**Kick-off: pocket camera quadcopter**

A hobby retailer wants a small quadcopter with a nose camera for people learning to race drones at home, in halls and in gardens. Beginners crash often, so it must be light and easy to put right. We plan 50,000 a year.

We mould small plastic parts and assemble toys by hand. Our moulds open along one straight line, without side slides, and we have no plastic-welding equipment.

**Targets**
- Size, ready to fly with propellers turning: within 175 × 175 mm and 40 mm high.
- Mass, ready to fly: 60 g at most.
- Six minutes of mixed flying on a charge.
- Full-throttle lift of at least twice the weight.
- Live 720p video at 15 frames a second or more, at least 100° wide, to a phone 40 m away.
- Recording to a microSD card (15 × 11 × 1 mm) that can be changed without opening the aircraft.
- Control from our existing 2.4 GHz handset at 70 m.
- The battery must suit our existing charger: one 3.7 V lithium cell with a keyed two-pin plug at 2.0 mm pitch. The user swaps it without tools.
- The pilot can tell nose from tail in a dim room.
- When the aircraft drifts slowly into a wall from any side, a propeller must not be the first thing to touch.
- It still flies after a 1 m fall onto a wooden floor.
- A blocked propeller loses power within half a second.
- Users replace propellers at home, and it must be plain which one goes where.
- Use is in dry air, from 5 to 35 °C.

# The design

Heights are from the floor. Other positions are from the point midway between the four rotors.

**Lift from four small motors**

1. **Load cases.** At the 60 g limit, twice the weight is 0.06 × 9.81 × 2 = 1.18 N. I size each rotor for 0.35 N, or 1.40 N in all. A 1 m fall brings 0.06 × 9.81 × 1 = 0.59 J. Pushing a propeller onto its shaft takes an estimated 60 N, far more than any flight load, so that sets the motor's support.

2. **Direct drive, 58 mm propellers.** Propellers of 75 mm would just fit the 175 mm square, with a lower canopy beneath them, and waste less power. For the same thrust, torque grows with diameter: 1.9 × 75/58 = 2.5 mN·m, above the 2.0 mN·m peak of a 7 × 20 mm coreless motor. Each corner would then need a larger, heavier motor, or gears, a second shaft and bearings, all fitted by hand. At 58 mm the motor drives the propeller directly:
   - hover: 0.7 mN·m and 1 A at about 17,000 rpm, against 1.0 mN·m rated
   - full throttle on a full cell: 1.9 mN·m and 2.6 A at about 28,000 rpm, against 2.0 mN·m peak

   Brushless motors would last longer, but each needs three leads and six switches. A brushed one needs two leads and one switch.

3. **Rotor spacing, 87 × 83 mm.** This leaves 87 − 58 = 29 mm between the left and right discs, so a canopy about 23 mm wide can rise between them.

**Holding a motor that gets pushed on**

4. **Two ABS shells, joined at 16 mm.** A one-piece frame with an open belly saves a mould, but friction alone would hold the motors against 60 N. Two shells shut each can between a lip above and a ledge 0.2 mm below. Three ribs grip it 0.1 mm tight. A 1.8 mm post stands 0.1 mm under the end cap and takes the push: 60 / 2.54 mm² = 24 MPa, below the roughly 40 MPa yield of ABS. The toe under it carries the force to the bench. Windows in cage and foot let air reach the can, which sheds 1² × 0.55 = 0.55 W in hover.

5. **Eight screws close the frame.** We cannot weld, and brushed motors wear out. Each 1.4 × 4 mm tapping screw enters its boss by 3.1 mm.

**Keeping blades off walls**

6. **Separate PP guards.** Guards moulded into the frame would save four snap fits, but the moulding would grow from about 105 × 96 mm to 157 × 151 mm, and one broken rim would scrap it. Each guard covers 140° and reaches 6 mm beyond the blade tips. The rear arms sweep back 23°, which carries their guards to 76.6 mm aft, while the blades reach 70.5 mm. The front arms are straight, and arcs of 49° each way would stop at 68.3 mm, 2.2 mm short of the blades. At 70° each way the centre line of the front rims lies at 41.5 + 34.3 × sin 70° = 73.7 mm, 3.2 mm ahead of them.

7. **Pressed-on PP propellers.** The bore is 0.95 ± 0.03 mm on a 1.0 mm shaft, so it is 0.02 to 0.08 mm tight. Anticlockwise propellers carry a pip under each blade, and their two arms one each, so users match pip to pip.

**A battery that slides out**

8. **Cell size.** A 450 mAh cell holds 3.7 × 0.45 = 1.67 Wh. At a mean 16.5 W, which is no more than hover takes, that lasts 0.101 h. At full throttle the motors take 4 × 2.6 = 10.4 A and the electronics bring it to about 11 A. The cell's 25C rating allows 11.25 A.

9. **Cell on the deck.** Under the belly, 9.7 mm up, the 7 mm cell and a 0.95 mm floor would leave under 2 mm for landing. They would also cover the switch. On the deck the cell's middle lies 13 mm aft, and 12.2 × 13 = 159 g·mm offsets the camera.

10. **Latch.** A foam pad pushes the cell aft with about 3 N against a 1.7 mm barb on a tongue of the deck. Bending the 13 mm tongue clear strains it 1.5 × 0.95 × 1.7 / 13² = 1.4%, which ABS stands for short spells. Ribs in the canopy stop the cell rising over the barb.

**Picture, radio and wires in a thin body**

11. **Camera.** A bought 720p module sits in a two-part ABS case. The case's lugs are pinched between the frame shells, so it needs no screws to the frame. A ring stands 0.8 mm ahead of the lens and takes frontal knocks.

12. **Two boards.** One board would save the four-wire link. Two can be tested and replaced separately, and the flight board with its inertial sensor can lie near the middle of the rotors. The Wi-Fi board sits behind the camera, within reach of a 40 mm ribbon. Its card socket, which isn't in the model yet, is to face a 12.4 mm notch in the belly's right side.

13. **Power.** Each motor has a low-side switch and a 15 mΩ shunt. A blocked motor would draw about 6 A at full throttle. The controller holds it at 4 A (60 mV on the shunt) and stops all four after 0.2 s. The slide switch carries only 0.5 A, so it works the gate of a transistor that feeds everything but the motors.

14. **Leads.** Motor leads rise beside the can in a duct and run through the hollow arm, held by clips while the lower shell goes on. The boards' ten plugs go in from below.

**Making, at 50,000 aircraft a year**
- Frame shells, canopy and camera halves: injection-moulded ABS. The frame walls are 0.95 mm. Windows run out through the end of each cage and foot, and side slots lie across the seam, so no slide is needed.
- Guards: injection-moulded PP, 200,000 a year, parted along the dished rim and spokes.
- Propellers: injection-moulded PP, 100,000 of each hand, bores checked with pin gauges.
- Boards: 0.8 mm FR4, reflowed; the slide switch's pins are then soldered in their holes.
- Pads: die-cut self-adhesive foam.
- Bought: motors, cell, camera module, lamps, switch, connectors, Wi-Fi aerial and 14 equal screws.

**Assembly, upper shell upside down**
1. Press in the motors, like hands on each diagonal. Glue in lamps and Wi-Fi aerial, and clip in the leads.
2. Solder the battery socket's leads, the link and the radio aerial to the flight board, then screw it in.
3. Close the camera case with two screws and seat it in the nose.
4. Latch the ribbon into the Wi-Fi board, then screw the board down.
5. Press in the ten plugs.
6. Close the lower shell with eight screws.
7. Turn over. Fit the battery pad, canopy, guards and propellers.
8. Slide in the cell, plug it in, calibrate and hover.

For a motor change, pull the propeller, take out the eight screws, lift off the lower shell and unplug the motor.

**Check against the brief**
- Size: met, 157 × 151 × 35 mm with blades turning, of 175 × 175 × 40 mm allowed.
- Mass: met on estimate, about 53 g with guards; to be weighed.
- Flying time: 6.05 min on paper, using the whole cell with no reserve. Hover alone takes 4.5 × 3.7 = 16.7 W, so mixed flying will fall short. It needs a larger cell, within the 7 g left under the mass limit, and a tray to suit. To be tested.
- Lift: 1.40 / (0.053 × 9.81) = 2.7 times the weight by calculation on a full cell; thrust to be measured, also on a low one. With the total held at 9 A after a burst, the motors get about 8.4 A of their 10.4 A, and lift falls to 1.40 × 8.4 / 10.4 = 1.13 N. That is 2.2 times the weight at 53 g, but under twice at the 60 g limit, so it must be measured on a weighed aircraft.
- Video: the module gives 720p, 20 frames a second and 120°. The 40 m link is to be tested.
- Handset at 70 m: to be tested.
- Card change: not shown. The 12.4 mm belly notch passes the 11 mm card, but the socket has to be chosen and drawn.
- Battery: met, with one 3.7 V cell and a keyed two-pin plug at 2.0 mm pitch. Unplug, press the tab and slide it out.
- Nose from tail: white lamps ahead, red behind; to be tested in a dim room.
- Wall touch: met by the sizes, as the guards lead the blades by 6 mm at the sides and tail and by 3.2 mm at the nose. The blades turn about 7 mm above the rims, so a forward drift with the nose 10° down takes 7 × sin 10° = 1.2 mm of that and leaves 2 mm. The guards are limp, an estimated 0.1 N/mm. They should fend off a slow drift, which is to be tested, and fold in a hard knock.
- 1 m fall: to be tested.
- Blocked propeller: set to 0.2 s in firmware, to be tested. At hover throttle a motor gets only about 1.9 V, and blocked it draws 1.9 / 0.55 = 3.5 A, under the 4 A limit. The firmware must lower that limit with the throttle.
- Propeller change: the pips show the place. Whether users manage the 60 N push is to be tested.
- Dry air, 5 to 35 °C: no seals needed; motor temperature at 35 °C to be tested, and lift and flying time at 5 °C, where the cell gives less.
- Moulds and joining: met, with no side slides and no welds.

At full throttle two margins are thin: peak motor torque (1.9 of 2.0 mN·m) and burst current (11 of 11.25 A). Both are estimates; if either measures over, the firmware must cap the throttle and the lift be worked out again. Full throttle also exceeds the 9 A that the battery plug carries steadily; it allows 15 A, but only in bursts. Held longer, it could overheat the plug beside the lithium cell, so the firmware adds up the currents in the four shunts, allows for the electronics, and brings the total down to 9 A after a burst. The length of that burst has to be settled by testing the plug's temperature. At 9 A each motor still gives 1.9 × 8.4 / 10.4 = 1.5 mN·m, above its rated 1.0, so the firmware also needs a later step down to rated torque. That leaves 1.40 / 1.9 = 0.74 N, 1.4 times the weight; we must ask the retailer whether twice the weight in bursts is enough.

design.py (build123d, millimetres) builds the pieces and their assembly, and ends with product, the parts list, where each made piece names the folder of its shop programs. Its other words: bodies: what moves as one, the first standing still; joins: how the copies of a body hold; joints: a tree, each at 0 in the pose drawn; after: joints that move first; holds_by: the pair that keeps a setting, or hand, or load; cables: drawn only; order: each copy with the way it comes from, and how far; show: about six seconds of the product at work; comes_out: pulls right out; limbs: a latch, tab or flap that bends as part of its piece; yearly: how many are made in a year; spec: the ratings, loads, sizes and flows of such a product; drives: what moves each axis; tools: tool points with their payload; balances: it walks, flies, swims or balances; tolerances: datums, sizes and fits that matter, by piece. Part 1 of 2:

FILE: design.py
"""Pocket camera quadcopter. The nose points to -y, the aircraft's left side to +x; the toes stand on z = 0."""
import functools
import math

from build123d import *


# ---- Layout
ROTOR_X, ROTOR_Y = 43.5, 41.5  # the four rotor axes
SWEEP = 23  # rear arms, from the cross direction
PODS = [(ROTOR_X, -ROTOR_Y, 0), (-ROTOR_X, -ROTOR_Y, 180), (-ROTOR_X, ROTOR_Y, 180 - SWEEP), (ROTOR_X, ROTOR_Y, SWEEP)]  # x, y, outward way
BLADE_ANGLES = [65, 126, 51, 141]  # front left, front right, rear right, rear left
WALL, DRAFT, PLAY = 0.95, 1.5, 0.1

# ---- Frame
BELLY, KEEL, SEAM, DECK = 9.7, 12.8, 16, 19.5  # heights: belly, underside of the arms, joint of the halves, deck
ARM_HALF, BODY_HALF = 5.4, 17
FRONT_BLEND, REAR_BLEND, TAIL_BLEND = 11, 12, 3
TAIL_HALF, TAIL_Y = 9, 38
BEVEL_HIGH, BEVEL_WIDE, KEEL_BEVEL = 1.4, 2.3, 0.4
BELLY_HALF, BELLY_FRONT, BELLY_REAR, BELLY_CORNER = 16.6, -35, 11, 2.5  # the underside
SUMP_HALF, SUMP_Y, SUMP_DEEP = 13.3, (9, 26.5), 1.4  # room for the plugs under the flight board
LIGHT_SLOTS, SLOT_LONG, SLOT_HIGH, SLOT_Z = (-25, -8.5), 4.2, 1.5, 15.8  # along each arm from its rotor
VENT_X, VENT_Y, VENT_Z, VENT_LONG = 14.8, -13.4, 17.5, 5.6
RIB_X, RIB_HIGH = -20, 0.9  # a cross rib in each arm
TONGUES_X, TONGUE_LONG, TONGUE_HIGH = (RIB_X, -13), 1.1, 1.1  # keep the walls of the two shells flush
CLIP_GAP, CLIP_WALL = 1, 1.3  # two prongs pinch a pair of leads
ARM_CLIP, ARM_CLIP_LONG, ARM_CLIP_END = (-24, -1.6), 1.5, 15.8  # along and across each arm
COOLING_X, COOLING_Y, COOLING_SLOT = (-6, -3, 0, 3, 6), 4.5, (1.2, 7)  # air to the boards

# ---- Pods, in their own frame: x outward along the arm
POD_R, POD_BOTTOM, POD_TOP, POD_EDGE = 6.7, 11.7, 20, 0.4
LUG_X, LUG_HALF, LUG_CORNER = 8.9, 2.7, 1.7
REVEAL = 0.25  # the groove that marks the seam round each pod
CAGE_R, CAGE_TOP, CAGE_EDGE, CAGE_MOUTH = 4.7, 28.7, 0.6, 1.8
CAGE_BORE, GRIP_R, GRIP_WIDE = 3.53, 3.452, 0.5  # three straight crush ribs, 0.1 tight on the 7 mm can of a 720 coreless motor
CAGE_WINDOWS, FOOT_WINDOWS = {60: 32, 180: 38, 300: 32}, {60: 37, 300: 37}  # direction: half angle; the wide inboard one keys the guard
CAGE_LIP_R, FOOT_END_R = 3.25, 2.85  # the radius to which the windows cut each end back
PILLARS = (0, 120, 240)
FOOT_R, FOOT_BORE, FOOT_BOTTOM, MOUTH_R = 4.75, 3.68, 5.2, 3.8
LEDGE_R, END_PLAY = 3.05, 0.2  # the can is shut in between the cage's lip and a ledge in the foot
ANVIL_D, ANVIL_PLAY = 1.8, 0.1  # a post backs the end cap under the shaft while a propeller is pushed on
DUCT_X, DUCT_HALF, FUNNEL = 5.65, 2.45, 0.6  # the motor leads rise in it, and its mouth gathers them
POD_CLIP_X, POD_CLIP_END = (-5.8, -3.8), 14  # holds the leads against the can, in line with the duct
TOE_ROOT, TOE_TIP, TOE_THICK, TOE_CORE = 3.3, 1.6, 1.1, 2.1

# ---- Screws: 1.4 mm tapping screws from below
SCREW_D, SCREW_HEAD_D, SCREW_HEAD_H, PILOT_D, TIP_ROOM = 1.4, 2.7, 1.15, 1.1, 0.55
SCREW_L, LEAD_IN = 4, 0.3  # 2.8 mm or more of each screw lies in its boss
BOSS_D, SPIGOT_D, BOSS_END, SCREW_SEAT, CLEAR_D, WELL_D = 3, 2.8, 15.2, 14.3, 1.6, 3.1
POD_SCREW_X = 6.4  # a 3 mm driver passes the foot
BODY_SCREWS = [(side * x, y) for x, y in ((12, -42), (9.5, 30)) for side in (1, -1)]

# ---- Motor: coreless, 7 x 20; its inside is the usual one
MOTOR_D, MOTOR_L, MOTOR_TOP = 7, 20, 27.6
CAN_WALL, NOSE_D, NOSE_H, TUBE_BORE, TUBE_L = 0.3, 2.5, 0.5, 2, 15.5
SHAFT_D, SHAFT_OUT, BUSH_L = 1, 5, 1.5
MAGNET_D, MAGNET_L, WINDING_D, WINDING_WALL, END_CAP_H = 5.1, 13.5, 6.1, 0.35, 1
COMMUTATOR_D, COMMUTATOR_L, BRUSH_T, TAG_X, TAG, TAG_L = 1.6, 1.9, 0.1, -1.3, 0.4, 1.2
BRUSH_Y = COMMUTATOR_D / 2

# ---- Propeller, from the underside of its hub
HUB_Z, HUB_D, HUB_H, NECK_D, NECK_H, HUB_BORE = 28.5, 4.6, 6.5, 2.8, 0.5, 0.95  # pushed on the motor's plain 1 mm shaft
HUB_BORE_BAND = 0.03  # either way, checked with pin gauges
BLADE_T = 0.75
BLADE = [  # radius, leading edge, trailing edge, height of the chord's middle, pitch angle
    (1.2, 1.5, -1.5, 2.6, 28), (4, 2.2, -2.3, 2.6, 28), (8, 2.9, -3.2, 2.5, 24), (12, 3.2, -3.7, 2.5, 21), (16, 3.3, -3.8, 2.6, 18),
    (20, 3.1, -3.4, 2.8, 16), (24, 2.6, -2.7, 3, 15), (27, 1.9, -1.8, 3.2, 14), (28.4, 1.2, -1.1, 3.3, 14), (29, 0.6, -0.4, 3.3, 14)]
CAMBER = 0.04
PIP_D, PIP_HIGH, BLADE_PIP_R, ARM_PIP_X = 1.4, 0.3, 4, -11  # a pip under the anticlockwise blades and under their two arms pairs them

# ---- Guard, from the top of the pod
GUARD_R, GUARD_RISE, GUARD_ANGLE, ROD_WIDE, ROD_HIGH = 34.3, 5.2, 70, 1.5, 1.2  # at 70 degrees each way the front rims lead the blades
SPOKE = [(5.3, 1.1), (20, 2.4), (GUARD_R, GUARD_RISE)]  # three points of its arc
SPOKE_ROOT, SPOKE_TIP = (1.7, 1.6), (1.4, 1.1)  # wide and high; it tapers, and springs aside in a knock
GUARD_KNUCKLE = (0.95, 0.7)  # radius and half height of the rounded corners
COLLAR_R, COLLAR_H, COLLAR_GRIP = 5.8, 0.9, 0.03
CATCH_OUT, CATCH_ANGLE, CATCH_PIN_R = 0.3, 11, 5.5  # a barb on each inner pillar keeps the collar down
KEY_ANGLE, KEY_PLAY = 14, 1.5  # degrees; the keys are short, so that the collar bends between them as it passes the barbs
GUSSETS, GUSSET_END, GUSSET_T = {-GUARD_ANGLE: 2.6, 0: 3.8, GUARD_ANGLE: 2.6}, 9, 1  # the height of each spoke's gusset

# ---- Canopy
CANOPY = [  # y, half width at the deck, height of the shoulder, x and height of the ridge, height of the channel
    (-44.5, 7.7, 20.2, 5, 21.7, 21.5), (-41, 9.7, 20.8, 5.5, 23.3, 23), (-36, 10.9, 21.8, 6, 25.2, 24.7), (-28, 11.6, 23.4, 6.4, 27.8, 26.8),
    (-18, 11.7, 25, 6.7, 29.8, 28.5), (-6, 11.7, 26.3, 6.8, 31.3, 29.8), (8, 11.7, 27, 6.8, 32.2, 30.7), (20, 11.7, 27.3, 6.8, 32.5, 31.1),
    (30, 11.5, 27.2, 6.6, 32.4, 31.2), (39, 9.3, 26.8, 5.6, 32.1, 31.1), (48, 6.1, 26.4, 4.3, 31.3, 30.8)]
CHANNEL_HALF = 2.2
TOP_SLOT = (-16, 31.5, 2.8)  # from, to, width
LEGS_Y, LEG_HALF = (-0.2, 26.2), 3.2
SKIRT = [(-27.5, DECK), (-22.5, 23), (-16, 24.2)]  # lower edge, from the cheek to the first window
WINDOW_TOPS = (25.4, 25.7, 26.8)
TAIL_EDGE = [(30.5, 27.2), (35, 29.2), (46.6, 29.8)]
TAIL_NOTCH = (44.2, 2.6, 4.2)  # y, half width there and at the horns
NOSE_CUT, NOSE_CORNER = -36.2, 1.8
TAB_X, TAB_HALF = 14.7, 2.2  # the feet of the legs
HOOK_X, HOOK_WIDE, HOOK_T, HOOK_POST, HOOK_BARB, BARB_L = 11.9, 1.6, 1.1, 1.2, 0.45, 1.6  # how the feet are held
SLIDE_ON = 6.5  # the canopy is set down this far aft and pushed forward under the hooks
RAIL_X, RAIL_Y, RAIL_RAMP, RAIL_PLAY = 6, (-8, 28), (4, 1.6), 0.3  # ribs that keep the battery down on the deck

# ---- Battery, 3.7 V 450 mAh
CELL_W, CELL_T, CELL_L, CELL_Y, CELL_EDGE = 19, 7, 50, -12, 1.5
GUIDE_X, GUIDE_HIGH, GUIDE_GAP = 10.1, 2, 0.4  # low walls beside the cell, clear of the way of the canopy's legs
PAD, PAD_CORNER, PAD_FREE, PAD_FITTED = (14, 5.5), 1, 2, 1.4  # foam ahead of the cell, squeezed by 30 %: 3 N against the latch
STOP_Y, STOP_HALF, STOP_T, STOP_HIGH = CELL_Y - PAD_FITTED, 7.5, 1.1, 6.5  # the wall that carries the pad
BRACES_X, BRACE_L = (-6, 0, 6), 12  # its gussets
LATCH_X, LATCH_HALF, LATCH_L, LATCH_SLIT = 4, 2.5, 13, 1  # a tongue of the deck catches behind the cell; pressed down, it lets go
LATCH_BARB, LATCH_TAB, LATCH_SWING = 1.7, 3.5, 8  # its barb, the tab beyond the cell, and degrees to free it
PLUG_W, PLUG_H, SOCKET_L, PLUG_IN, PLUG_OUT, PLUG_PITCH = 6, 3.6, 7, 4.5, 7, 2  # two-pin plug at 2.0 mm pitch with a ribbed grip
SOCKET_X, SOCKET_Z = -3.5, 15.6  # in the tail, beside the latch

# ---- Camera, about the middle of its housing
CAMERA_Y = -39.5
CAMERA_HALF, CAMERA_DEEP, CAMERA_HIGH, CAMERA_EDGE, CAMERA_WALL = 7, 7.8, 8.2, 2.6, 1.15
CAMERA_ROUND = {-1: 5.2, 1: 7.2}  # front and back
CROWN_HALF, CROWN_DEEP = 1.4, 0.45  # a shallow channel along the top
RING_R, RING_FRONT, RING_BORE, RING_DEEP = 6.2, 9.6, 4.9, 1.2
LENS_D, LENS_FRONT, GLASS_D = 7, 8.8, 3.6  # M7 x 0.35 lens
HOLDER, HOLDER_L, SENSOR_BOARD = 8.4, 3.7, (11.4, 8.6, 0.8)
CAMERA_LUG, LUG_PINCH = (1.1, 1.5, 2), 0.04  # the frame's seats hold the case by its lugs
POST_X, POST_Z = 2.4, 6  # two screws on one diagonal shut the case, two pegs on the other locate its halves
CASE_SCREWS, CASE_PEGS = [(s * POST_X, s * POST_Z) for s in (1, -1)], [(-s * POST_X, s * POST_Z) for s in (1, -1)]
CASE_SEAT, CASE_CUP_D = 1.1, 4.9
PEG_D, PEG_L, PEG_HOLE = 1.1, 1.8, 4.4
CAMERA_PAD, CAMERA_PAD_Z, CAMERA_PAD_FITTED = (9, 2.8), 2.1, 1.4  # two foam pads, squeezed by 30 %, hold the module on its seat
RIBBON_SLOT = (9.4, 1.6)
BAY_HALF, BAY_Y = CAMERA_HALF + 0.15, CAMERA_Y + CAMERA_DEEP + 0.3

# ---- Boards and lamps
BOARD_T, BOARD_CORNER, BOARD_HOLE = 0.8, 1.5, 1.6
FLIGHT_SIZE, FLIGHT_Y, FLIGHT_Z = (27, 30), 8, 14.3
FLIGHT_SCREWS, FLIGHT_PEGS = [(-11.2, 5.6), (11.2, 5.6)], [(-11.6, 14), (11.6, 14)]
FLIGHT_RESTS, REST_D = [(side * 9.4, y) for side in (1, -1) for y in (-6, 22)], 1.4  # back the board while the motors' plugs are pressed in
WIFI_SIZE, WIFI_Y, WIFI_Z = (29, 21.5), -19, 13.5
WIFI_SCREWS, WIFI_PEGS = [(-12.2, -27.5), (11.8, -10.5)], [(12.2, -27.5), (-12.2, -10.3)]
SWITCH_Y, SWITCH_SIZE, LEVER_SIZE, SWITCH_TRAVEL, SWITCH_PITCH, SWITCH_HOLE = -2.5, (8.5, 3.7, 3.5), (1.5, 1.5, 2), 2, 2.5, 0.9
CARD_Y, CARD_SLOT, CARD_X = -18.5, 12.4, -13.5  # microSD, 11 mm wide; its last 4 mm lie in the belly's notch
LED_X, LED_Y, LED_TURN = -14.6, 0.4, 35  # each lamp is aimed through the outer slot of its arm
LED_D, LED_FLANGE, LED_L, LED_LEGS, LED_PITCH = 3, 3.8, 5.2, 1.5, 2.5
AERIAL_X, AERIAL_Z, AERIAL_Y, AERIAL_D, AERIAL_L, AERIAL_CLIPS = 14.7, 17.1, -27, 2, 25, (-17.5, -4.5)
WHIP_D, WHIP_L = 0.5, 28  # sleeve and whip are each a quarter wave at 2.4 GHz
# Sockets under the boards; their plugs are pressed in from below, and the leads leave along the board
MOTOR_SOCKET, LINK_SOCKET = (4.2, 4.5, 1.6), (6.6, 4.5, 1.6)  # Molex Pico-EZmate, two and four ways
LAMP_SOCKET = (4.2, 4.3, 1.4)  # JST ACH, two ways
SOCKET_BACK, SOCKET_WALL, SOCKET_FLOOR, SOCKET_PITCH = 2, 0.6, 0.3, 1.2
MOTOR_PORT, LAMP_PORT = (9.4, 11.9), (5.7, 5.6)  # from the middle of the flight board toward each corner
LINK_PORT, COAX_PORT = (2.9, -17), (12, -23)
UFL_BASE, UFL_D, UFL_HIGH, UFL_CAP_D, UFL_MATED, UFL_NECK = (2.6, 2.6, 0.35), 2, 1.25, 2.8, 2, 3.4  # Hirose U.FL
# Holes for the leads that are soldered to the flight board before it goes in
SUPPLY_PADS, LINK_PADS, RADIO_PAD = [(-2, 21), (2, 21)], [(x, -5.7) for x in (-2.7, -0.9, 0.9, 2.7)], (-12.2, 10)
RIBBON_END = (0, -10.8, 15.3)  # the mouth of its socket, which faces aft

CENTRED_UP = (Align.CENTER, Align.CENTER, Align.MIN)


def at_pods(x=0, y=0, z=0):
    """The same place in the frame of each pod."""
    return [Location((px, py, 0), way) * Location((x, y, z)) for px, py, way in PODS]


def in_arms(x, y, z):
    """The same place in each arm, y counted toward the nose on the front arms and toward the tail on the rear ones."""
    return [Location((px, py, 0), way) * Location((x, y * math.copysign(1, px * py), z)) for px, py, way in PODS]


def drafted(outline, z0, z1, draft=DRAFT, edge=0):
    """A solid that stands on an outline at z0 and narrows toward z1, where its edge may be rounded."""
    face = outline.faces()[0].moved(Location((0, 0, z0)))
    with BuildPart() as solid:
        extrude(face if face.normal_at().Z * (z1 - z0) > 0 else -face, abs(z1 - z0), taper=draft)
        if edge:
            fillet(solid.faces().sort_by(Axis.Z)[-1 if z1 > z0 else 0].edges(), edge)
    return solid.part


def block(x0, x1, y0, y1, z0, z1, draft=DRAFT, corner=0):
    """A box that stands on z0 and narrows toward z1."""
    with BuildSketch() as base:
        with Locations(((x0 + x1) / 2, (y0 + y1) / 2)):
            RectangleRounded(abs(x1 - x0), abs(y1 - y0), corner) if corner else Rectangle(abs(x1 - x0), abs(y1 - y0))
    return drafted(base.sketch, z0, z1, draft)


def turned(*points):
    """A solid of revolution about z from (radius, height) corners."""
    with BuildPart() as solid:
        with BuildSketch(Plane.XZ):
            with BuildLine():
                Polyline(*points, close=True)
            make_face()
        revolve(axis=Axis.Z)
    return solid.part


def post(d, z0, z1, draft=DRAFT):
    """A round post of diameter d at z1 that widens toward its root at z0."""
    return turned((0, z0), (d / 2 + abs(z1 - z0) * math.tan(math.radians(draft)), z0), (d / 2, z1), (0, z1))


def prism(plane, points, amount, both=False):
    with BuildPart() as solid:
        with BuildSketch(plane):
            with BuildLine():
                Polyline(*points, close=True)
            make_face()
        extrude(amount=amount, both=both, dir=plane.z_dir)
    return solid.part


# ---------------------------------------------------------------- frame
def frame_plan(z, inset):
    """Cross arm, body, swept arms and tail at height z, drawn in from their outline at the seam."""
    arm, slope = ARM_HALF - inset, math.radians(SWEEP)
    edge_y = lambda x, side: ROTOR_Y + (x - ROTOR_X) * math.tan(slope) + side * arm / math.cos(slope)
    arm_end = lambda side: (ROTOR_X - side * arm * math.sin(slope), ROTOR_Y + side * arm * math.cos(slope))
    flank, tail = BODY_HALF - inset, TAIL_Y - inset
    tail_x = lambda y: TAIL_HALF + TAIL_Y - y - inset * math.sqrt(2)  # the tail's corners are cut at 45 degrees
    root_x = (tail_x(0) - edge_y(0, 1)) / (1 + math.tan(slope))
    corners = [((ROTOR_X, -ROTOR_Y - arm), 0), ((ROTOR_X, -ROTOR_Y + arm), 0), ((flank, -ROTOR_Y + arm), FRONT_BLEND + inset),
               ((flank, edge_y(flank, -1)), REAR_BLEND + inset), (arm_end(-1), 0), (arm_end(1), 0),
               ((root_x, edge_y(root_x, 1)), TAIL_BLEND + inset), ((tail_x(tail), tail), TAIL_BLEND - inset)]
    corners += [((-x, y), r) for (x, y), r in reversed(corners)]
    with BuildSketch() as plan:
        with BuildLine():
            Polyline(*[p for p, r in corners], close=True)
        make_face()
        for p, r in corners:
            if r:
                fillet(plan.vertices().sort_by_distance((*p, 0))[0], r)
    return Pos(0, 0, z) * plan.sketch


def frame_body(*levels):
    with BuildPart() as body:
        loft([frame_plan(z, inset) for z, inset in levels], ruled=True)
    return body.part


def pod_half(z, reveal=0):
    """A round pod with its screw lug, from the seam to z; its rim may be set back."""
    with BuildSketch() as ring:
        Circle(POD_R)
    with BuildSketch() as lug:
        RectangleRounded(LUG_X, 2 * LUG_HALF, LUG_CORNER, align=(Align.MIN, Align.CENTER))
    with BuildPart() as pod:
        add(drafted(ring.sketch, SEAM + reveal, z, edge=POD_EDGE))
        add(drafted(lug.sketch, SEAM + reveal, z, edge=POD_EDGE - 0.1))
        if reveal:
            with BuildSketch(Plane.XY.offset(SEAM)):
                Circle(POD_R - reveal)
                RectangleRounded(LUG_X - reveal, 2 * (LUG_HALF - reveal), LUG_CORNER - reveal, align=(Align.MIN, Align.CENTER))
            extrude(amount=reveal)
    return pod.part


def pod_room(z):
    """The hollow of a pod from the seam to z; the lug stays full for its screw."""
    with BuildPart() as room:
        add(post(2 * (POD_R - WALL - 0.12), SEAM, z))
        add(block(MOUTH_R - 0.6, LUG_X, -LUG_HALF, LUG_HALF, z, SEAM), mode=Mode.SUBTRACT)
        add(post(2 * MOUTH_R, SEAM, z))
    return room.part


def bay(grow, z):
    """The notch in the nose that takes the camera, from the seam to z; it opens away from the seam."""
    grow += abs(z - SEAM) * math.tan(math.radians(DRAFT))
    return block(-BAY_HALF - grow, BAY_HALF + grow, -ROTOR_Y - 2 * ARM_HALF, BAY_Y + grow, z, SEAM)


def sector(half_angle, inner, outer):
    with BuildSketch() as ring:
        with BuildLine():
            arcs = [CenterArc((0, 0), r, -half_angle, 2 * half_angle) for r in (inner, outer)]
            Line(arcs[0] @ 0, arcs[1] @ 0)
            Line(arcs[0] @ 1, arcs[1] @ 1)
        make_face()
    return ring.sketch


def windows(half_angles, inner, sill, end):
    """Openings that bare the motor; each runs out past the end of its cage, so that the mould needs no slide."""
    openings = []
    for way, half in half_angles.items():
        with BuildPart() as opening:
            loft([Pos(0, 0, sill) * sector(half, inner + 0.15, FOOT_R + 0.4), Pos(0, 0, end) * sector(half + 2, inner, FOOT_R + 0.6)], ruled=True)
        openings.append(Rot(0, 0, way) * opening.part)
    return openings


@functools.cache
def seam_notches():
    """Openings that lie half in each shell: light slots, the seats of the camera's lugs, the way of its ribbon, the battery socket."""
    long, high = CAMERA_LUG[1] + PLAY, (CAMERA_LUG[2] - LUG_PINCH) / 2
    seat_end = [(long, -high), (long, -1.5 * LEAD_IN), (long + LEAD_IN, 0), (long, 1.5 * LEAD_IN), (long, high)]  # flared at the seam
    with BuildPart() as notches:
        for x in LIGHT_SLOTS:  # those of the rear arms face aft
            with BuildSketch(*[Plane(place * Plane.XZ.location) for place in in_arms(x, ARM_HALF - WALL / 2, SLOT_Z)]):
                RectangleRounded(SLOT_LONG, SLOT_HIGH, 0.4)
            extrude(amount=WALL, both=True)
        with Locations(*[(side * (BAY_HALF + WALL / 2), CAMERA_Y, SEAM) for side in (1, -1)]):
            add(prism(Plane.YZ, seat_end + [(-y, -z) for y, z in seat_end], WALL, both=True))
        with Locations((0, BAY_Y + WALL / 2, SEAM)):
            Box(RIBBON_SLOT[0], 2 * WALL, RIBBON_SLOT[1] + 1)
        with Locations((SOCKET_X, TAIL_Y - SOCKET_L - PLAY, SOCKET_Z)):
            Box(PLUG_W + 2 * PLAY, SOCKET_L + 0.5, PLUG_H + 2 * PLAY, align=(Align.CENTER, Align.MIN, Align.CENTER))
            Box(PLUG_W - 2, 3, PLUG_H - 1.4)  # its two wires
    return notches.part


def inner_ribs(floor, bevel):
    """What stands on the floor of either shell: in each arm a cross rib and a lamp's cradle, and in the tail the socket's cradle."""
    way = math.copysign(1, SEAM - floor)
    root, edge, lip = floor - way * 0.2, ARM_HALF - WALL / 2, SEAM - way * PLAY
    corner = [(edge - bevel[0], root), (edge, root + way * bevel[1])]
    with BuildPart() as cradle:
        add(prism(Plane.YZ.offset(2), [(LED_Y - 1.8, lip), (LED_Y - 1.9, root), *corner, (edge, lip)], 1.05))
        with Locations(Location((0, LED_Y, SEAM), LED_TURN) * Rot(0, 90, 0)):
            Cylinder((LED_D + PLAY) / 2, 2 * LED_L, mode=Mode.SUBTRACT)
    rib = [(-edge, floor + way * (RIB_HIGH + 0.2)), *[(-y, z) for y, z in corner[::-1]], *corner, (edge, floor + way * (RIB_HIGH + 0.2))]
    ribs = [place * prism(Plane.YZ, rib, WALL / 2, both=True) for place in at_pods(RIB_X)]
    ribs += [place * (cradle.part if x * y > 0 else cradle.part.mirror(Plane.XZ)) for place, (x, y, _) in zip(at_pods(LED_X), PODS)]
    return ribs + [block(SOCKET_X - PLUG_W / 2 - 1.8, SOCKET_X + PLUG_W / 2 + 0.95, TAIL_Y - SOCKET_L - 1, TAIL_Y - SOCKET_L + 0.8, root, lip, 1)]


def lead_clip(x0, x1, root, end):
    """Two prongs that hang from the upper shell, with a lead-in between their tips."""
    near, far = CLIP_GAP / 2, CLIP_GAP / 2 + CLIP_WALL
    with BuildPart() as clip:
        for side in (1, -1):
            add(block(x0, x1, side * (near - 0.02), side * far, root, end, 0.6))
        add(prism(Plane.YZ.offset(x0), [(-near - LEAD_IN, end), (near + LEAD_IN, end), (0, end + 1.5)], x1 - x0), mode=Mode.SUBTRACT)
    return clip.part


def battery_tray():
    """The braced wall ahead of the cell, and the low guides beside it."""
    front, top = STOP_Y - STOP_T, DECK + STOP_HIGH
    runs = [(front, LEGS_Y[0] - LEG_HALF - GUIDE_GAP), (LEGS_Y[0] + LEG_HALF + SLIDE_ON + GUIDE_GAP, LEGS_Y[1] - LEG_HALF - GUIDE_GAP)]
    with BuildPart() as tray:
        for x in BRACES_X:
            add(block(x - 0.5, x + 0.5, front - BRACE_L, STOP_Y - STOP_T / 2, DECK, top - 0.3, 0.6))
        add(prism(Plane.YZ, [(front - BRACE_L - 1, DECK + 0.1), (front, top), (front - BRACE_L - 1, top)], STOP_HALF, both=True), mode=Mode.SUBTRACT)
        add(block(-STOP_HALF, STOP_HALF, front, STOP_Y + 0.03, DECK, top, 0.6))
        add(block(-GUIDE_X - WALL / 2, GUIDE_X + WALL / 2, front, STOP_Y + 0.03, DECK, DECK + GUIDE_HIGH, 0.6))
        for side in (1, -1):
            for y0, y1 in runs:
                add(block(side * GUIDE_X, side * (GUIDE_X + WALL), y0, y1, DECK, DECK + GUIDE_HIGH, 0.6, corner=0.4))
    return tray.part


def battery_latch():
    """The tongue, with a square barb behind the cell and a ramp that the cell's nose presses down; and the room round it, which opens through the deck."""
    catch, under, half = CELL_Y + CELL_L, DECK - WALL, LATCH_HALF + LATCH_SLIT
    root, tip = catch - LATCH_L, catch + LATCH_TAB
    tongue = prism(Plane.YZ.offset(LATCH_X), [(root - 1, under), (tip, under), (tip, DECK), (catch + 0.6, DECK + LATCH_BARB), (catch, DECK + LATCH_BARB),
                                              (catch, DECK), (root - 1, DECK)], LATCH_HALF, both=True)
    return tongue, block(LATCH_X - half - 0.05, LATCH_X + half + 0.05, root - 0.05, tip + LATCH_SLIT, SEAM, DECK, 0.8)


@functools.cache
def guard_catches():
    """The barbs over the guards' collars, with ramps both ways; and the room under each, which opens through the top of the pod."""
    foot, tip, z = CAGE_R - 0.04, CAGE_R + CATCH_OUT, POD_TOP + COLLAR_H
    barb = [(foot - 0.3, z - 0.2), (tip, z - 0.2), (tip, z + 0.7), (foot - 0.1, z + 2.2), (foot - 0.3, z + 2.2)]
    room = [(foot - 0.025, POD_TOP - WALL), (CATCH_PIN_R, POD_TOP - WALL), (CATCH_PIN_R - 0.05, z + 0.6), (tip + 0.08, z + 0.6), (foot, z)]  # it trims the barb's underside to a ramp
    shapes = []
    for outline, half in ((barb, CATCH_ANGLE), (room, CATCH_ANGLE + 1)):
        with BuildPart() as arc:
            with BuildSketch(Plane.XZ.rotated((0, 0, -half))):
                with BuildLine():
                    Polyline(*outline, close=True)
                make_face()
            revolve(axis=Axis.Z, revolution_arc=2 * half)
        shapes.append([place * Rot(0, 0, a) * arc.part for place in at_pods() for a in PILLARS[1:]])
    return shapes


@functools.cache
def upper_skin():
    with BuildPart() as pod:
        add(pod_half(POD_TOP, REVEAL))
        cage_lean = (CAGE_TOP - POD_TOP) * math.tan(math.radians(0.6))
        add(turned((0, POD_TOP), (CAGE_R, POD_TOP), (CAGE_R - cage_lean, CAGE_TOP - CAGE_EDGE), (CAGE_R - cage_lean - CAGE_EDGE, CAGE_TOP), (0, CAGE_TOP)))
    with BuildPart() as skin:
        add(frame_body((SEAM, 0), (DECK - BEVEL_HIGH, 0.07), (DECK, BEVEL_WIDE)))
        with Locations(*at_pods()):
            add(pod.part)
        add(bay(0, DECK + 1), mode=Mode.SUBTRACT)
    return skin.part


@functools.cache
def upper_room():
    """All that the core forms in the upper shell, before its bosses and ribs."""
    ceiling = DECK - WALL
    with BuildPart() as seat:
        add(pod_room(POD_TOP - WALL))
        add(turned((0, POD_TOP - WALL), (MOUTH_R, POD_TOP - WALL), (CAGE_BORE + 0.08, POD_TOP - WALL + 0.4), (CAGE_BORE, MOTOR_TOP),
                   (CAGE_MOUTH, MOTOR_TOP), (CAGE_MOUTH, CAGE_TOP), (0, CAGE_TOP)))
        with PolarLocations(0, len(PILLARS)):
            add(prism(Plane.XZ, [(MOUTH_R, POD_TOP - 0.5), (GRIP_R, POD_TOP + 0.5), (GRIP_R, MOTOR_TOP), (MOUTH_R, MOTOR_TOP)], GRIP_WIDE / 2, both=True), mode=Mode.SUBTRACT)
    with BuildPart() as room:
        add(frame_body((SEAM, WALL + 0.02), (ceiling - 1.02, WALL + 0.07), (ceiling, BEVEL_WIDE + 0.3)))
        add(bay(WALL, DECK + 1), mode=Mode.SUBTRACT)
        with Locations(*at_pods()):
            add(seat.part)
    return room.part


@functools.cache
def upper_openings():
    cuts = [place * w for place in at_pods() for w in windows(CAGE_WINDOWS, CAGE_LIP_R, POD_TOP, CAGE_TOP)]
    return cuts + [block(side * VENT_X, side * (BODY_HALF + 1.5), VENT_Y - VENT_LONG / 2, VENT_Y + VENT_LONG / 2, DECK + 0.5, VENT_Z, corner=1) for side in (1, -1)]


def hook(y, x0):
    """A hook that holds down a foot of the canopy, with a barb behind the foot; and the room under it, which opens through the deck."""
    under, front, rear = DECK + WALL + PLAY, y - TAB_HALF - PLAY, y + TAB_HALF + PLAY
    plane, tip = Plane.YZ.offset(x0), rear + BARB_L
    underside = [(tip, under + 0.1), (rear + 0.55, under - HOOK_BARB), (rear + 0.35, under - HOOK_BARB), (rear + 0.35 - HOOK_BARB, under), (front, under)]  # it lets go at 45 degrees
    bar = prism(plane, [*underside, (front, DECK), (front - HOOK_POST, DECK), (front - HOOK_POST + 0.1, under + 0.5), (front - HOOK_POST + 0.5, under + HOOK_T),
                        (tip - 0.3, under + HOOK_T), (tip, under + 0.7)], HOOK_WIDE)
    return bar, prism(plane, [*underside, (front, DECK - WALL), (tip, DECK - WALL)], HOOK_WIDE)


def hooks():
    return [hook(y, x0) for y in LEGS_Y for x0 in (HOOK_X, -HOOK_X - HOOK_WIDE)]


def frame_screws():
    return [(p.position.X, p.position.Y, SCREW_SEAT) for p in at_pods(POD_SCREW_X)] + [(x, y, SCREW_SEAT) for x, y in BODY_SCREWS]


def board_screws():
    return [(x, y, FLIGHT_Z) for x, y in FLIGHT_SCREWS] + [(x, y, WIFI_Z) for x, y in WIFI_SCREWS]


def pilot_holes():
    """Each with a lead-in at its mouth, and room beyond the screw's tip."""
    r, holes = PILOT_D / 2, []
    for x, y, z in frame_screws() + board_screws():
        mouth, end = BOSS_END if (x, y, z) in frame_screws() else z + BOARD_T, max(z + SCREW_L + TIP_ROOM, DECK - WALL - 0.1)
        holes.append(Pos(x, y) * turned((0, z), (SCREW_D / 2, z), (SCREW_D / 2, mouth), (r + 0.02, mouth + LEAD_IN), (r - 0.02, end), (0, end)))
    return holes


def aerial_clip(y):
    with BuildPart() as clip:
        add(prism(Plane.XZ.offset(-y), [(AERIAL_X - 1.95, AERIAL_Z - 0.6), (BODY_HALF - WALL / 2, AERIAL_Z - 0.6), (BODY_HALF - WALL / 2, DECK - BEVEL_HIGH - 0.2),
                                        (BODY_HALF - BEVEL_WIDE, DECK - WALL / 2), (AERIAL_X - 2, DECK - WALL / 2)], 0.5, both=True))
        with BuildSketch(Plane.XZ.offset(-y)):
            with Locations((AERIAL_X, AERIAL_Z - 0.5)):
                SlotCenterToCenter(1, AERIAL_D + PLAY, rotation=90)
        extrude(amount=1, both=True, mode=Mode.SUBTRACT)
    return clip.part


@functools.cache
def make_upper_frame():
    root = DECK - WALL + 0.3  # of what hangs under the deck
    (bars, under_hooks), (barbs, under_barbs) = zip(*hooks()), guard_catches()
    latch, round_latch = battery_latch()
    # Bosses, pegs, ribs and clips
    spigot = turned((0, root), (BOSS_D / 2 + 0.03, root), (BOSS_D / 2, SEAM + 0.2), (SPIGOT_D / 2 + 0.01, SEAM), (SPIGOT_D / 2, BOSS_END), (0, BOSS_END))
    bosses = [Pos(x, y) * spigot for x, y, z in frame_screws()] + [Pos(*place) * post(REST_D, root, FLIGHT_Z + BOARD_T + PLAY) for place in FLIGHT_RESTS]
    bosses += [Pos(x, y) * post(BOSS_D, root, z + BOARD_T, 0.6) for x, y, z in board_screws()]
    pegs = [Pos(x, y, z) * turned((0, root - z), (1.2, root - z), (1.1, BOARD_T), (BOARD_HOLE / 2 - PLAY, BOARD_T), (BOARD_HOLE / 2 - PLAY, 0.1), (0.5, -0.2), (0, -0.2))
            for places, z in ((FLIGHT_PEGS, FLIGHT_Z), (WIFI_PEGS, WIFI_Z)) for x, y in places]
    clips = [place * lead_clip(*POD_CLIP_X, POD_TOP - WALL + 0.2, POD_CLIP_END) for place in at_pods()]
    clips += [place * lead_clip(-ARM_CLIP_LONG / 2, ARM_CLIP_LONG / 2, root, ARM_CLIP_END) for place in in_arms(*ARM_CLIP, 0)]
    card_lip = block(-BODY_HALF, -BODY_HALF + WALL + 0.02, CARD_Y - CARD_SLOT / 2 + 0.3, CARD_Y + CARD_SLOT / 2 - 0.3, SEAM, WIFI_Z + 0.3, 0.6)  # shuts the notch above the card
    with BuildPart() as frame:
        add(upper_skin())
        add(upper_room(), mode=Mode.SUBTRACT)
        add(barbs)
        add([*upper_openings(), *under_hooks, *under_barbs, round_latch], mode=Mode.SUBTRACT)
        add([*bars, battery_tray(), latch, card_lip, *bosses, *pegs, *clips, *inner_ribs(DECK - WALL, (1.4, 0.9)), *map(aerial_clip, AERIAL_CLIPS)])
        add([seam_notches(), *pilot_holes()], mode=Mode.SUBTRACT)
    return frame.part


def belly_plan(inset):
    with BuildSketch() as plan:
        with Locations((0, (BELLY_FRONT + BELLY_REAR) / 2)):
            RectangleRounded(2 * (BELLY_HALF - inset), BELLY_REAR - BELLY_FRONT - 2 * inset, BELLY_CORNER - inset)
    return plan.sketch


def toe_fin():
    with BuildPart() as fin:
        for z, inner, outer, thick in ((FOOT_BOTTOM, 0, TOE_ROOT, TOE_THICK + 0.2), (FOOT_BOTTOM / 2, 0, TOE_ROOT - 0.5, TOE_THICK + 0.1), (0, 0.6, TOE_TIP, TOE_THICK)):
            with BuildSketch(Plane.XY.offset(z)):
                with Locations((inner, 0)):
                    Rectangle(outer - inner, thick, align=(Align.MIN, Align.CENTER))
        loft(ruled=True)
    return fin.part


@functools.cache
def lower_skin():
    with BuildPart() as pod:
        add(pod_half(POD_BOTTOM))
        add(turned((0, POD_BOTTOM), (FOOT_R, POD_BOTTOM), (FOOT_R - 0.1, FOOT_BOTTOM + 1.8), (FOOT_R - 1, FOOT_BOTTOM), (TOE_CORE, FOOT_BOTTOM), (0.8, 0.7), (0, 0.7)))
        add(block(-DUCT_X, 0, -DUCT_HALF, DUCT_HALF, POD_BOTTOM, FOOT_BOTTOM, 1, corner=1.4))
        with PolarLocations(0, len(PILLARS)):  # three fins make the toe
            add(toe_fin())
    with BuildPart() as skin:
        add(frame_body((SEAM, 0), (KEEL + KEEL_BEVEL, 0.07), (KEEL, KEEL_BEVEL + 0.07)))
        add(drafted(belly_plan(0), KEEL + 2 * KEEL_BEVEL, BELLY, edge=1.2))
        add(block(-SUMP_HALF - WALL, SUMP_HALF + WALL, SUMP_Y[0], SUMP_Y[1] + WALL, KEEL + 0.2, KEEL - SUMP_DEEP, corner=1.5))
        with Locations(*at_pods()):
            add(pod.part)
        with Locations(*at_pods(ARM_PIP_X)[1::2]):
            add(post(PIP_D, KEEL + 0.1, KEEL - PIP_HIGH))
        add(bay(0, BELLY - 1), mode=Mode.SUBTRACT)
    return skin.part


@functools.cache
def lower_room():
    """All that the core forms in the lower shell, before its bosses and ribs."""
    ledge, floor, top = MOTOR_TOP - MOTOR_L - END_PLAY, FOOT_BOTTOM + WALL, POD_BOTTOM + WALL
    with BuildPart() as foot:
        add(pod_room(top))
        add(turned((0, top), (MOUTH_R, top), (FOOT_BORE + 0.06, top - 0.5), (FOOT_BORE, ledge), (LEDGE_R, ledge), (LEDGE_R - 0.05, floor), (0, floor)))
        add(block(-DUCT_X + WALL, 0, -DUCT_HALF + WALL, DUCT_HALF - WALL, top, floor, 1, corner=0.5))
        add(block(-DUCT_X + WALL - FUNNEL, 0, -DUCT_HALF + WALL - FUNNEL, DUCT_HALF - WALL + FUNNEL, top, top - 2 * FUNNEL, 32, corner=1.2))
        add(post(ANVIL_D, floor, MOTOR_TOP - MOTOR_L - ANVIL_PLAY), mode=Mode.SUBTRACT)
    with BuildPart() as room:
        add(frame_body((SEAM, WALL + 0.02), (KEEL + WALL, WALL + 0.08)))
        add(drafted(belly_plan(WALL + 0.02), KEEL + WALL, BELLY + WALL, edge=0.4))
        add(block(-SUMP_HALF, SUMP_HALF, *SUMP_Y, KEEL + WALL, KEEL + WALL - SUMP_DEEP, corner=0.6))
        add(bay(WALL, BELLY - 1), mode=Mode.SUBTRACT)
        with Locations(*at_pods()):
            add(foot.part)
    return room.part


@functools.cache
def lower_openings():
    """What the cavity forms: the feet's windows; and screw wells, cooling slots, the switch's window and the card's notch."""
    cuts = [place * w for place in at_pods() for w in windows(FOOT_WINDOWS, FOOT_END_R, POD_BOTTOM, FOOT_BOTTOM)]
    cuts += [Pos(x, y) * post(WELL_D - 0.2, POD_BOTTOM - 0.5, z, 0.6) for x, y, z in frame_screws()]
    slots = [(x, COOLING_Y, *COOLING_SLOT) for x in COOLING_X] + [(0, SWITCH_Y, SWITCH_SIZE[0] + 0.8, SWITCH_SIZE[1] + 0.8)]
    cuts += [block(x - w / 2, x + w / 2, y - h / 2, y + h / 2, BELLY - 0.1, BELLY + WALL, corner=0.4) for x, y, w, h in slots]
    return cuts + [block(-BODY_HALF - 1, CARD_X, CARD_Y - CARD_SLOT / 2, CARD_Y + CARD_SLOT / 2, BELLY - 0.1, SEAM)]


def tongue():
    """Stands on the floor of an arm and reaches up inside the upper shell's wall."""
    inner, face = ARM_HALF - 2 * WALL - 0.15, ARM_HALF - WALL - 0.12
    return prism(Plane.YZ, [(inner - 0.05, KEEL + WALL / 2), (face + 0.4, KEEL + WALL / 2), (face + 0.4, SEAM), (face, SEAM), (face, SEAM + TONGUE_HIGH - 0.3),
                            (face - 0.3, SEAM + TONGUE_HIGH), (inner + 0.05, SEAM + TONGUE_HIGH)], TONGUE_LONG / 2, both=True)


@functools.cache
def make_lower_frame():
    # Cups for the screws, tongues and ribs
    cups = [Pos(x, y) * post(WELL_D + 2 * WALL, KEEL + WALL / 2, SEAM) for x, y in BODY_SCREWS]
    tongues = [place * Rot(0, 0, 0 if side * x * y > 0 else 180) * tongue() for along, side in zip(TONGUES_X, (1, -1)) for place, (x, y, way) in zip(at_pods(along), PODS)]
    seat = turned((0, SEAM), (WELL_D / 2 + 0.2, SEAM), (WELL_D / 2, SEAM - 0.3), (WELL_D / 2, BOSS_END), (CLEAR_D / 2, BOSS_END), (CLEAR_D / 2, SCREW_SEAT), (0, SCREW_SEAT))
    with BuildPart() as frame:
        add(lower_skin())
        add(lower_room(), mode=Mode.SUBTRACT)
        add([*cups, *tongues, *inner_ribs(KEEL + WALL, (0.2, 0.2))])
        add(lower_openings(), mode=Mode.SUBTRACT)
        add([seam_notches(), *[Pos(x, y) * seat for x, y, z in frame_screws()]], mode=Mode.SUBTRACT)  # a seat takes the end of the upper boss
    return frame.part


# ---------------------------------------------------------------- canopy
def canopy_section(row, wall):
    """Across the canopy: a sunk channel between two ridges, and a full shoulder on each side."""
    y, half, shoulder, ridge_x, ridge, channel = row
    base = DECK - 2 - bool(wall)
    half, ridge, channel, ridge_x = half - wall * 1.05, ridge - wall * 1.12, channel - wall * 1.08, ridge_x - wall * 0.1
    shoulder -= wall * 0.45
    flank = half - 0.3 - 0.04 * (shoulder - DECK)
    with BuildSketch(Plane.XZ.offset(-y)) as section:
        with BuildLine():
            for s in (1, -1):
                inner = CHANNEL_HALF + wall * 0.3
                Bezier((s * inner, channel), (s * (inner + 0.9), channel + 0.6 * (ridge - channel)), (s * (ridge_x - 1.4), ridge), (s * ridge_x, ridge))
                Bezier((s * ridge_x, ridge), (s * (ridge_x + 0.3 * (flank - ridge_x)), ridge), (s * (flank - 0.25), shoulder + 0.45 * (ridge - shoulder)), (s * flank, shoulder))
                Line((s * flank, shoulder), (s * (half + 0.1), base))
            Line((-inner, channel), (inner, channel))
            Line((-half - 0.1, base), (half + 0.1, base))
        make_face()
    return section.sketch


@functools.cache
def canopy_body(wall=0):
    with BuildPart() as body:
        loft([canopy_section(row, wall) for row in CANOPY])
    return body.part


@functools.cache
def canopy_below():
    """All that lies under the canopy's lower edge, seen from the side."""
    (a, b), low, far = LEGS_Y, DECK - 6, 60
    edge = [(-far, DECK), *SKIRT, (a - LEG_HALF - 0.1, WINDOW_TOPS[0]), (a - LEG_HALF + 0.2, DECK), (a + LEG_HALF - 0.2, DECK), (a + LEG_HALF + 0.4, WINDOW_TOPS[1]),
            (b - LEG_HALF - 0.1, WINDOW_TOPS[2]), (b - LEG_HALF + 0.2, DECK), (b + LEG_HALF, DECK), *TAIL_EDGE, (far, TAIL_EDGE[-1][1])]
    return prism(Plane.YZ, [*edge, (far, low), (-far, low)], 30, both=True)


@functools.cache
def canopy_openings():
    """The cut-out for the camera, the long slot and the notch between the horns."""
    top, (y0, y1, wide), (notch, near, horn) = 36, TOP_SLOT, TAIL_NOTCH
    nose = block(-BAY_HALF - 0.3, BAY_HALF + 0.3, -60, NOSE_CUT + 0.2, top, DECK, 0.8, corner=NOSE_CORNER)
    slot = block(-wide / 2 - 0.2, wide / 2 + 0.2, y0, y1, top, 26, corner=1.2)
    end = TAIL_EDGE[-1][0]
    tail = prism(Plane.XY.offset(DECK), [(-near, notch), (near, notch), (horn, end), (20, end), (20, 59), (-20, 59), (-20, end), (-horn, end)], top - DECK)
    front = block(-20, 20, -59, CANOPY[0][0] + 1, DECK, top, 0)
    return [nose, slot, tail, front]


@functools.cache
def canopy_rails():
    """Two ribs under the ridges, which keep the battery behind its latch; a ramp at the rear leads it in."""
    z, end, (run, rise) = DECK + CELL_T + RAIL_PLAY, RAIL_Y[1], RAIL_RAMP
    with BuildPart() as rails:
        for side in (1, -1):
            add(block(side * RAIL_X - 0.6, side * RAIL_X + 0.6, *RAIL_Y, 34, z, 1))
        add(prism(Plane.YZ, [(end - 2 * run, z - rise), (end + run, z - rise), (end + run, z + 2 * rise)], 2 * RAIL_X, both=True), mode=Mode.SUBTRACT)
        add(canopy_body(WALL / 2), mode=Mode.INTERSECT)
    return rails.part


@functools.cache
def make_canopy():
    with BuildPart() as canopy:
        add(canopy_body())
        for y in LEGS_Y:
            add(block(-TAB_X, TAB_X, y - TAB_HALF, y + TAB_HALF, DECK, DECK + WALL, corner=1.2))
        add(canopy_body(WALL), mode=Mode.SUBTRACT)
        add(canopy_below(), mode=Mode.SUBTRACT)
        add(canopy_rails())
        add(canopy_openings(), mode=Mode.SUBTRACT)
    return canopy.part


# ---------------------------------------------------------------- camera
def camera_cup(wall, way):
    """Half of the camera's rounded case, from its parting toward -y (way = -1) or +y."""
    with BuildPart() as cup:
        with BuildSketch(Plane.XZ if way < 0 else Plane.XZ.reverse()):
            Rectangle(2 * (CAMERA_HALF - wall), 2 * (CAMERA_HIGH - wall))
        extrude(amount=CAMERA_DEEP - wall, taper=1)
        fillet(cup.edges().filter_by(Axis.X).group_by(Axis.Y)[0 if way < 0 else -1], CAMERA_ROUND[way] - wall)
        fillet([e for e in cup.edges() if abs(e.center().Y) > 0.1 and abs(e.center().X) > CAMERA_HALF / 2], CAMERA_EDGE - wall)
    return cup.part


def camera_shell(way):
    """A half case with its share of the two lugs and four posts."""
    along = Rot(-90 * way, 0, 0)
    with BuildPart() as posts:
        with Locations(*[(x, 0, z) for x, z in CASE_SCREWS + CASE_PEGS]):
            add(along * post(BOSS_D, CAMERA_DEEP, 0, 1))
        if way > 0:  # cups round the screws' heads
            with Locations(*[(x, 0, z) for x, z in CASE_SCREWS]):
                add(along * post(CASE_CUP_D, CAMERA_DEEP, 0.25, 0.6))
        add(camera_cup(CAMERA_WALL / 2, way), mode=Mode.INTERSECT)
    with BuildPart() as shell:
        add(camera_cup(0, way))
        add(along * block(-CAMERA_HALF - CAMERA_LUG[0], CAMERA_HALF + CAMERA_LUG[0], -CAMERA_LUG[2] / 2, CAMERA_LUG[2] / 2, 0, CAMERA_LUG[1], 1))
        add(along * block(-CROWN_HALF, CROWN_HALF, -way * (CAMERA_HIGH - CROWN_DEEP), -way * (CAMERA_HIGH + 1), CAMERA_DEEP, 0), mode=Mode.SUBTRACT)
        add(camera_cup(CAMERA_WALL, way), mode=Mode.SUBTRACT)
        add(posts.part)
    return shell.part


FORWARD, AFT = Rot(90, 0, 0), Rot(-90, 0, 0)  # turn a shape on z to point to the nose or the tail
LENS_SEAT = HOLDER_L + SENSOR_BOARD[2]


def case_holes():
    """In the front half, each with a lead-in: those of the pegs, and the screws' pilots."""
    hole = lambda d, deep: FORWARD * turned((0, 0), (d / 2 + 0.2, 0), (d / 2 + 0.02, LEAD_IN), (d / 2 - 0.02, deep), (0, deep))
    return [Pos(x, 0, z) * hole(PEG_D + 1.5 * PLAY, PEG_HOLE) for x, z in CASE_PEGS] + [Pos(x, 0, z) * hole(PILOT_D, SCREW_L - CASE_SEAT + TIP_ROOM) for x, z in CASE_SCREWS]


def case_wells():
    """In the back half: the way of each screw, and the well for its head."""
    r, end = (WELL_D - 0.2) / 2, CAMERA_DEEP
    return [Pos(x, 0, z) * AFT * turned((0, 0), (CLEAR_D / 2, 0), (CLEAR_D / 2, CASE_SEAT), (r, CASE_SEAT), (r + 0.08, end), (0, end)) for x, z in CASE_SCREWS]


@functools.cache
def make_camera_front():
    with BuildPart() as ring:
        add(FORWARD * turned((0, LENS_SEAT), (RING_R + 0.1, LENS_SEAT), (RING_R, RING_FRONT - 0.4), (RING_R - 0.4, RING_FRONT), (RING_BORE + 0.2, RING_FRONT),
                             (RING_BORE - 0.2, RING_FRONT - RING_DEEP), (0, RING_FRONT - RING_DEEP)))
        add(camera_cup(CAMERA_WALL / 2, -1), mode=Mode.SUBTRACT)
    with BuildPart() as front:
        add(camera_shell(-1))
        add(ring.part)
        add(FORWARD * post(LENS_D + 2.4, CAMERA_DEEP - CAMERA_WALL + 0.3, LENS_SEAT))  # the lens holder bears on it
        add(FORWARD * post(LENS_D + 0.1, 0, RING_FRONT, 0.6), mode=Mode.SUBTRACT)
        add(case_holes(), mode=Mode.SUBTRACT)
    return front.part


def ribbon_slot():
    wide, high = RIBBON_SLOT
    return AFT * block(-wide / 2, wide / 2, -high / 2, high / 2, CAMERA_DEEP - 2, CAMERA_DEEP + 0.1)


@functools.cache
def make_camera_back():
    with BuildPart() as back:
        add(camera_shell(1))
        with Locations((0, 0, CAMERA_PAD_Z), (0, 0, -CAMERA_PAD_Z)):  # ribs that carry the foam pads
            add(AFT * block(-CAMERA_PAD[0] / 2, CAMERA_PAD[0] / 2, -0.65, 0.65, CAMERA_DEEP - CAMERA_WALL + 0.2, CAMERA_PAD_FITTED, 0.6))
        with Locations(*[(x, 0, z) for x, z in CASE_PEGS]):
            add(FORWARD * turned((0, 0), (PEG_D / 2, 0), (PEG_D / 2 - 0.02, PEG_L - 0.3), (PEG_D / 2 - 0.2, PEG_L), (0, PEG_L)))
        add([ribbon_slot(), *case_wells()], mode=Mode.SUBTRACT)
    return back.part

def make_camera_module():
    """Sensor board, holder and lens barrel; it looks along z."""
    wide, high, thick = SENSOR_BOARD
    with BuildPart() as module:
        with BuildSketch():
            RectangleRounded(wide, high, 1)
        extrude(amount=thick)
        with BuildSketch(Plane.XY.offset(thick)):
            RectangleRounded(HOLDER, HOLDER, 1.5)
        extrude(amount=HOLDER_L)
        add(turned((0, LENS_SEAT), (LENS_D / 2, LENS_SEAT), (LENS_D / 2, LENS_FRONT - 0.3), (LENS_D / 2 - 0.3, LENS_FRONT), (LENS_D / 2 - 0.8, LENS_FRONT),
                   (GLASS_D / 2, LENS_FRONT - 0.6), (GLASS_D / 2, LENS_FRONT - 1.4), (0, LENS_FRONT - 1.4)))
    return module.part


def make_lens_glass():
    with BuildPart() as glass:
        with BuildSketch(Plane.XZ):
            with BuildLine():
                crown, rim = (0, LENS_FRONT - 0.1), (GLASS_D / 2, LENS_FRONT - 0.7)
                Polyline(crown, (0, LENS_FRONT - 1.4), (GLASS_D / 2, LENS_FRONT - 1.4), rim)
                TangentArc(crown, rim, tangent=(1, 0))
            make_face()
        revolve(axis=Axis.Z)
    return glass.part


# ---------------------------------------------------------------- rotors
def blade_chord(row, hand):
    """Trailing edge, middle and leading edge of a blade section; hand = 1 turns anticlockwise seen from above."""
    r, lead, trail, high, pitch = row
    rise, chord = (lead - trail) / 2 * math.tan(math.radians(pitch)), lead - trail
    return [Vector(r, hand * trail, high - rise), Vector(r, hand * (lead + trail) / 2, high + CAMBER * chord), Vector(r, hand * lead, high + rise)]


def blade_section(row, hand):
    tail, middle, nose = blade_chord(row, hand)
    along = (nose - tail).normalized()
    up = Vector(1, 0, 0).cross(along) * hand
    half = min(BLADE_T, 0.6 * (nose - tail).length) / 2
    near = lambda p, way: p + (middle - p) * 0.3 + up * (0.1 * (middle - (nose + tail) / 2).length * 2 + way * half * 0.92)
    sides = [Edge.make_spline([tail, near(tail, way), middle + up * way * half, near(nose, way), nose], [up * way + along * 0.15, -up * way + along * 0.15]) for way in (1, -1)]
    return Face(Wire(sides))


@functools.cache
def propeller(hand):
    with BuildPart() as blade:
        loft([blade_section(row, hand) for row in BLADE])
    with BuildPart() as prop:
        with BuildSketch(Plane.YZ):
            with BuildLine():
                dome = HUB_H - HUB_D / 2 - 0.4
                Polyline((0, HUB_H), (0, 0), (NECK_D / 2, 0), (NECK_D / 2, NECK_H), (HUB_D / 2, NECK_H + 0.6), (HUB_D / 2, dome))
                EllipticalCenterArc((0, dome), HUB_D / 2, HUB_H - dome, start_angle=0, arc_size=90)
            make_face()
        revolve(axis=Axis.Z)
        with PolarLocations(0, 2):
            add(blade.part)
            if hand > 0:
                middle = blade_chord(next(row for row in BLADE if row[0] == BLADE_PIP_R), hand)[1]
                add(Pos(middle) * post(PIP_D, -0.1, -BLADE_T - PIP_HIGH))
        depth = MOTOR_TOP + SHAFT_OUT - HUB_Z  # the shaft bottoms in it
        add(turned((0, 0), (HUB_BORE / 2 + 0.25, 0), (HUB_BORE / 2, 0.3), (HUB_BORE / 2, depth), (0, depth)), mode=Mode.SUBTRACT)
    return prop.part


def make_propeller_a():
    """Turns clockwise."""
    return propeller(-1)


def make_propeller_b():
    """Turns anticlockwise."""
    return propeller(1)


@functools.cache
def make_guard():
    bore = CAGE_R - COLLAR_GRIP
    with BuildPart() as spoke:
        with BuildLine(Plane.XZ) as path:
            ThreePointArc(*SPOKE)
        for along in (0, 0.25, 0.5, 0.75, 1):
            with BuildSketch(Plane(path.line @ along, x_dir=(0, 1, 0), z_dir=path.line % along)):
                Ellipse(*[(root + (tip - root) * along ** 2) / 2 for root, tip in zip(SPOKE_ROOT, SPOKE_TIP)], rotation=180)
        loft()
    knuckle = turned(*[(GUARD_KNUCKLE[0] * math.cos(math.radians(a)), GUARD_KNUCKLE[1] * math.sin(math.radians(a))) for a in (-90, -55, -20, 20, 55, 90)])
    with BuildPart() as guard:
        with BuildSketch(Plane.XZ.rotated((0, 0, -GUARD_ANGLE))):
            with Locations((GUARD_R, GUARD_RISE)):
                Ellipse(ROD_WIDE / 2, ROD_HIGH / 2)
        revolve(axis=Axis.Z, revolution_arc=2 * GUARD_ANGLE)
        for angle, top in GUSSETS.items():
            gusset = prism(Plane.XZ, [(bore + 0.1, 0.5), (bore + 0.15, top), (bore + 1, top), (GUSSET_END, 1.5), (GUSSET_END, 1.1), (COLLAR_R, 0.5)], GUSSET_T / 2, both=True)
            with Locations(Rot(0, 0, angle)):
                if angle:
                    add(Pos(GUARD_R, 0, GUARD_RISE) * knuckle)
                add(spoke.part)
                add(gusset)
        add(turned((bore + 0.25, 0), (COLLAR_R, 0), (COLLAR_R, COLLAR_H - 0.2), (COLLAR_R - 0.2, COLLAR_H), (bore, COLLAR_H), (bore, 0.25)))
        key = drafted(sector(KEY_ANGLE / 2, MOTOR_D / 2 + 0.2, CAGE_R + 0.5), 0, COLLAR_H, 0)
        for way, half in CAGE_WINDOWS.items():  # a key at each edge of the cage's windows; the wide pair fits one way only
            add([Rot(0, 0, way + side * (half - KEY_PLAY - KEY_ANGLE / 2)) * key for side in (1, -1)])
    return guard.part


# The motor, from its front face
def make_motor_can():
    r, bore = MOTOR_D / 2, MOTOR_D / 2 - CAN_WALL
    with BuildPart() as can:  # the shell, with the tube that carries magnet and bushes
        add(turned((bore, -MOTOR_L), (r, -MOTOR_L), (r, 0), (NOSE_D / 2, 0), (NOSE_D / 2, NOSE_H), (TUBE_BORE / 2, NOSE_H), (TUBE_BORE / 2, -TUBE_L),
                   (NOSE_D / 2, -TUBE_L), (NOSE_D / 2, -2 * CAN_WALL), (bore, -2 * CAN_WALL)))
        fillet(can.edges().filter_by(GeomType.CIRCLE).group_by(SortBy.RADIUS)[-1].sort_by(Axis.Z)[-1], 0.4)
    return can.part


def sleeve(bore, d, z0, z1):
    return turned((bore / 2, z0), (d / 2, z0), (d / 2, z1), (bore / 2, z1))


def make_motor_magnet():
    return sleeve(NOSE_D, MAGNET_D, -TUBE_L, -TUBE_L + MAGNET_L)


def make_motor_bush():
    return sleeve(SHAFT_D + 0.04, TUBE_BORE, 0, BUSH_L)


def make_motor_end_cap():
    top = -MOTOR_L + END_CAP_H
    with BuildPart() as cap:
        add(turned((0, -MOTOR_L), (MOTOR_D / 2 - CAN_WALL, -MOTOR_L), (MOTOR_D / 2 - CAN_WALL, top), (0, top)))
        with Locations((0, 0, -MOTOR_L)):
            for turn in (0, 180):
                add(Rot(0, 0, turn) * make_motor_brush(), mode=Mode.SUBTRACT)
    return cap.part


def make_motor_brush():
    """A leaf that lies on the commutator, on a post that passes through the end cap to take a lead."""
    with BuildPart() as brush:
        add(block(TAG_X - TAG / 2, TAG_X + TAG / 2, BRUSH_Y, BRUSH_Y + TAG, -TAG_L, END_CAP_H + 1.4, 0))
        add(block(TAG_X, 1, BRUSH_Y, BRUSH_Y + BRUSH_T, END_CAP_H + 0.5, END_CAP_H + 1.4, 0))
    return brush.part


def make_motor_shaft():
    with BuildPart() as shaft:
        with Locations((0, 0, -MOTOR_L + END_CAP_H + 0.04)):
            Cylinder(SHAFT_D / 2, MOTOR_L - END_CAP_H - 0.04 + SHAFT_OUT, align=CENTRED_UP)
        chamfer(shaft.edges().filter_by(GeomType.CIRCLE), 0.1)
    return shaft.part


def make_motor_winding():
    """The hollow winding on its disc, with the commutator under it."""
    low, r = -MOTOR_L + END_CAP_H + 0.2, WINDING_D / 2
    disc, hub = low + COMMUTATOR_L, -TUBE_L - 0.06
    return turned((SHAFT_D / 2, low), (COMMUTATOR_D / 2, low), (COMMUTATOR_D / 2, disc), (r, disc), (r, -1.2), (r - WINDING_WALL, -1.2), (r - WINDING_WALL, disc + 0.8),
                  (COMMUTATOR_D / 2, disc + 0.8), (COMMUTATOR_D / 2, hub), (SHAFT_D / 2, hub))
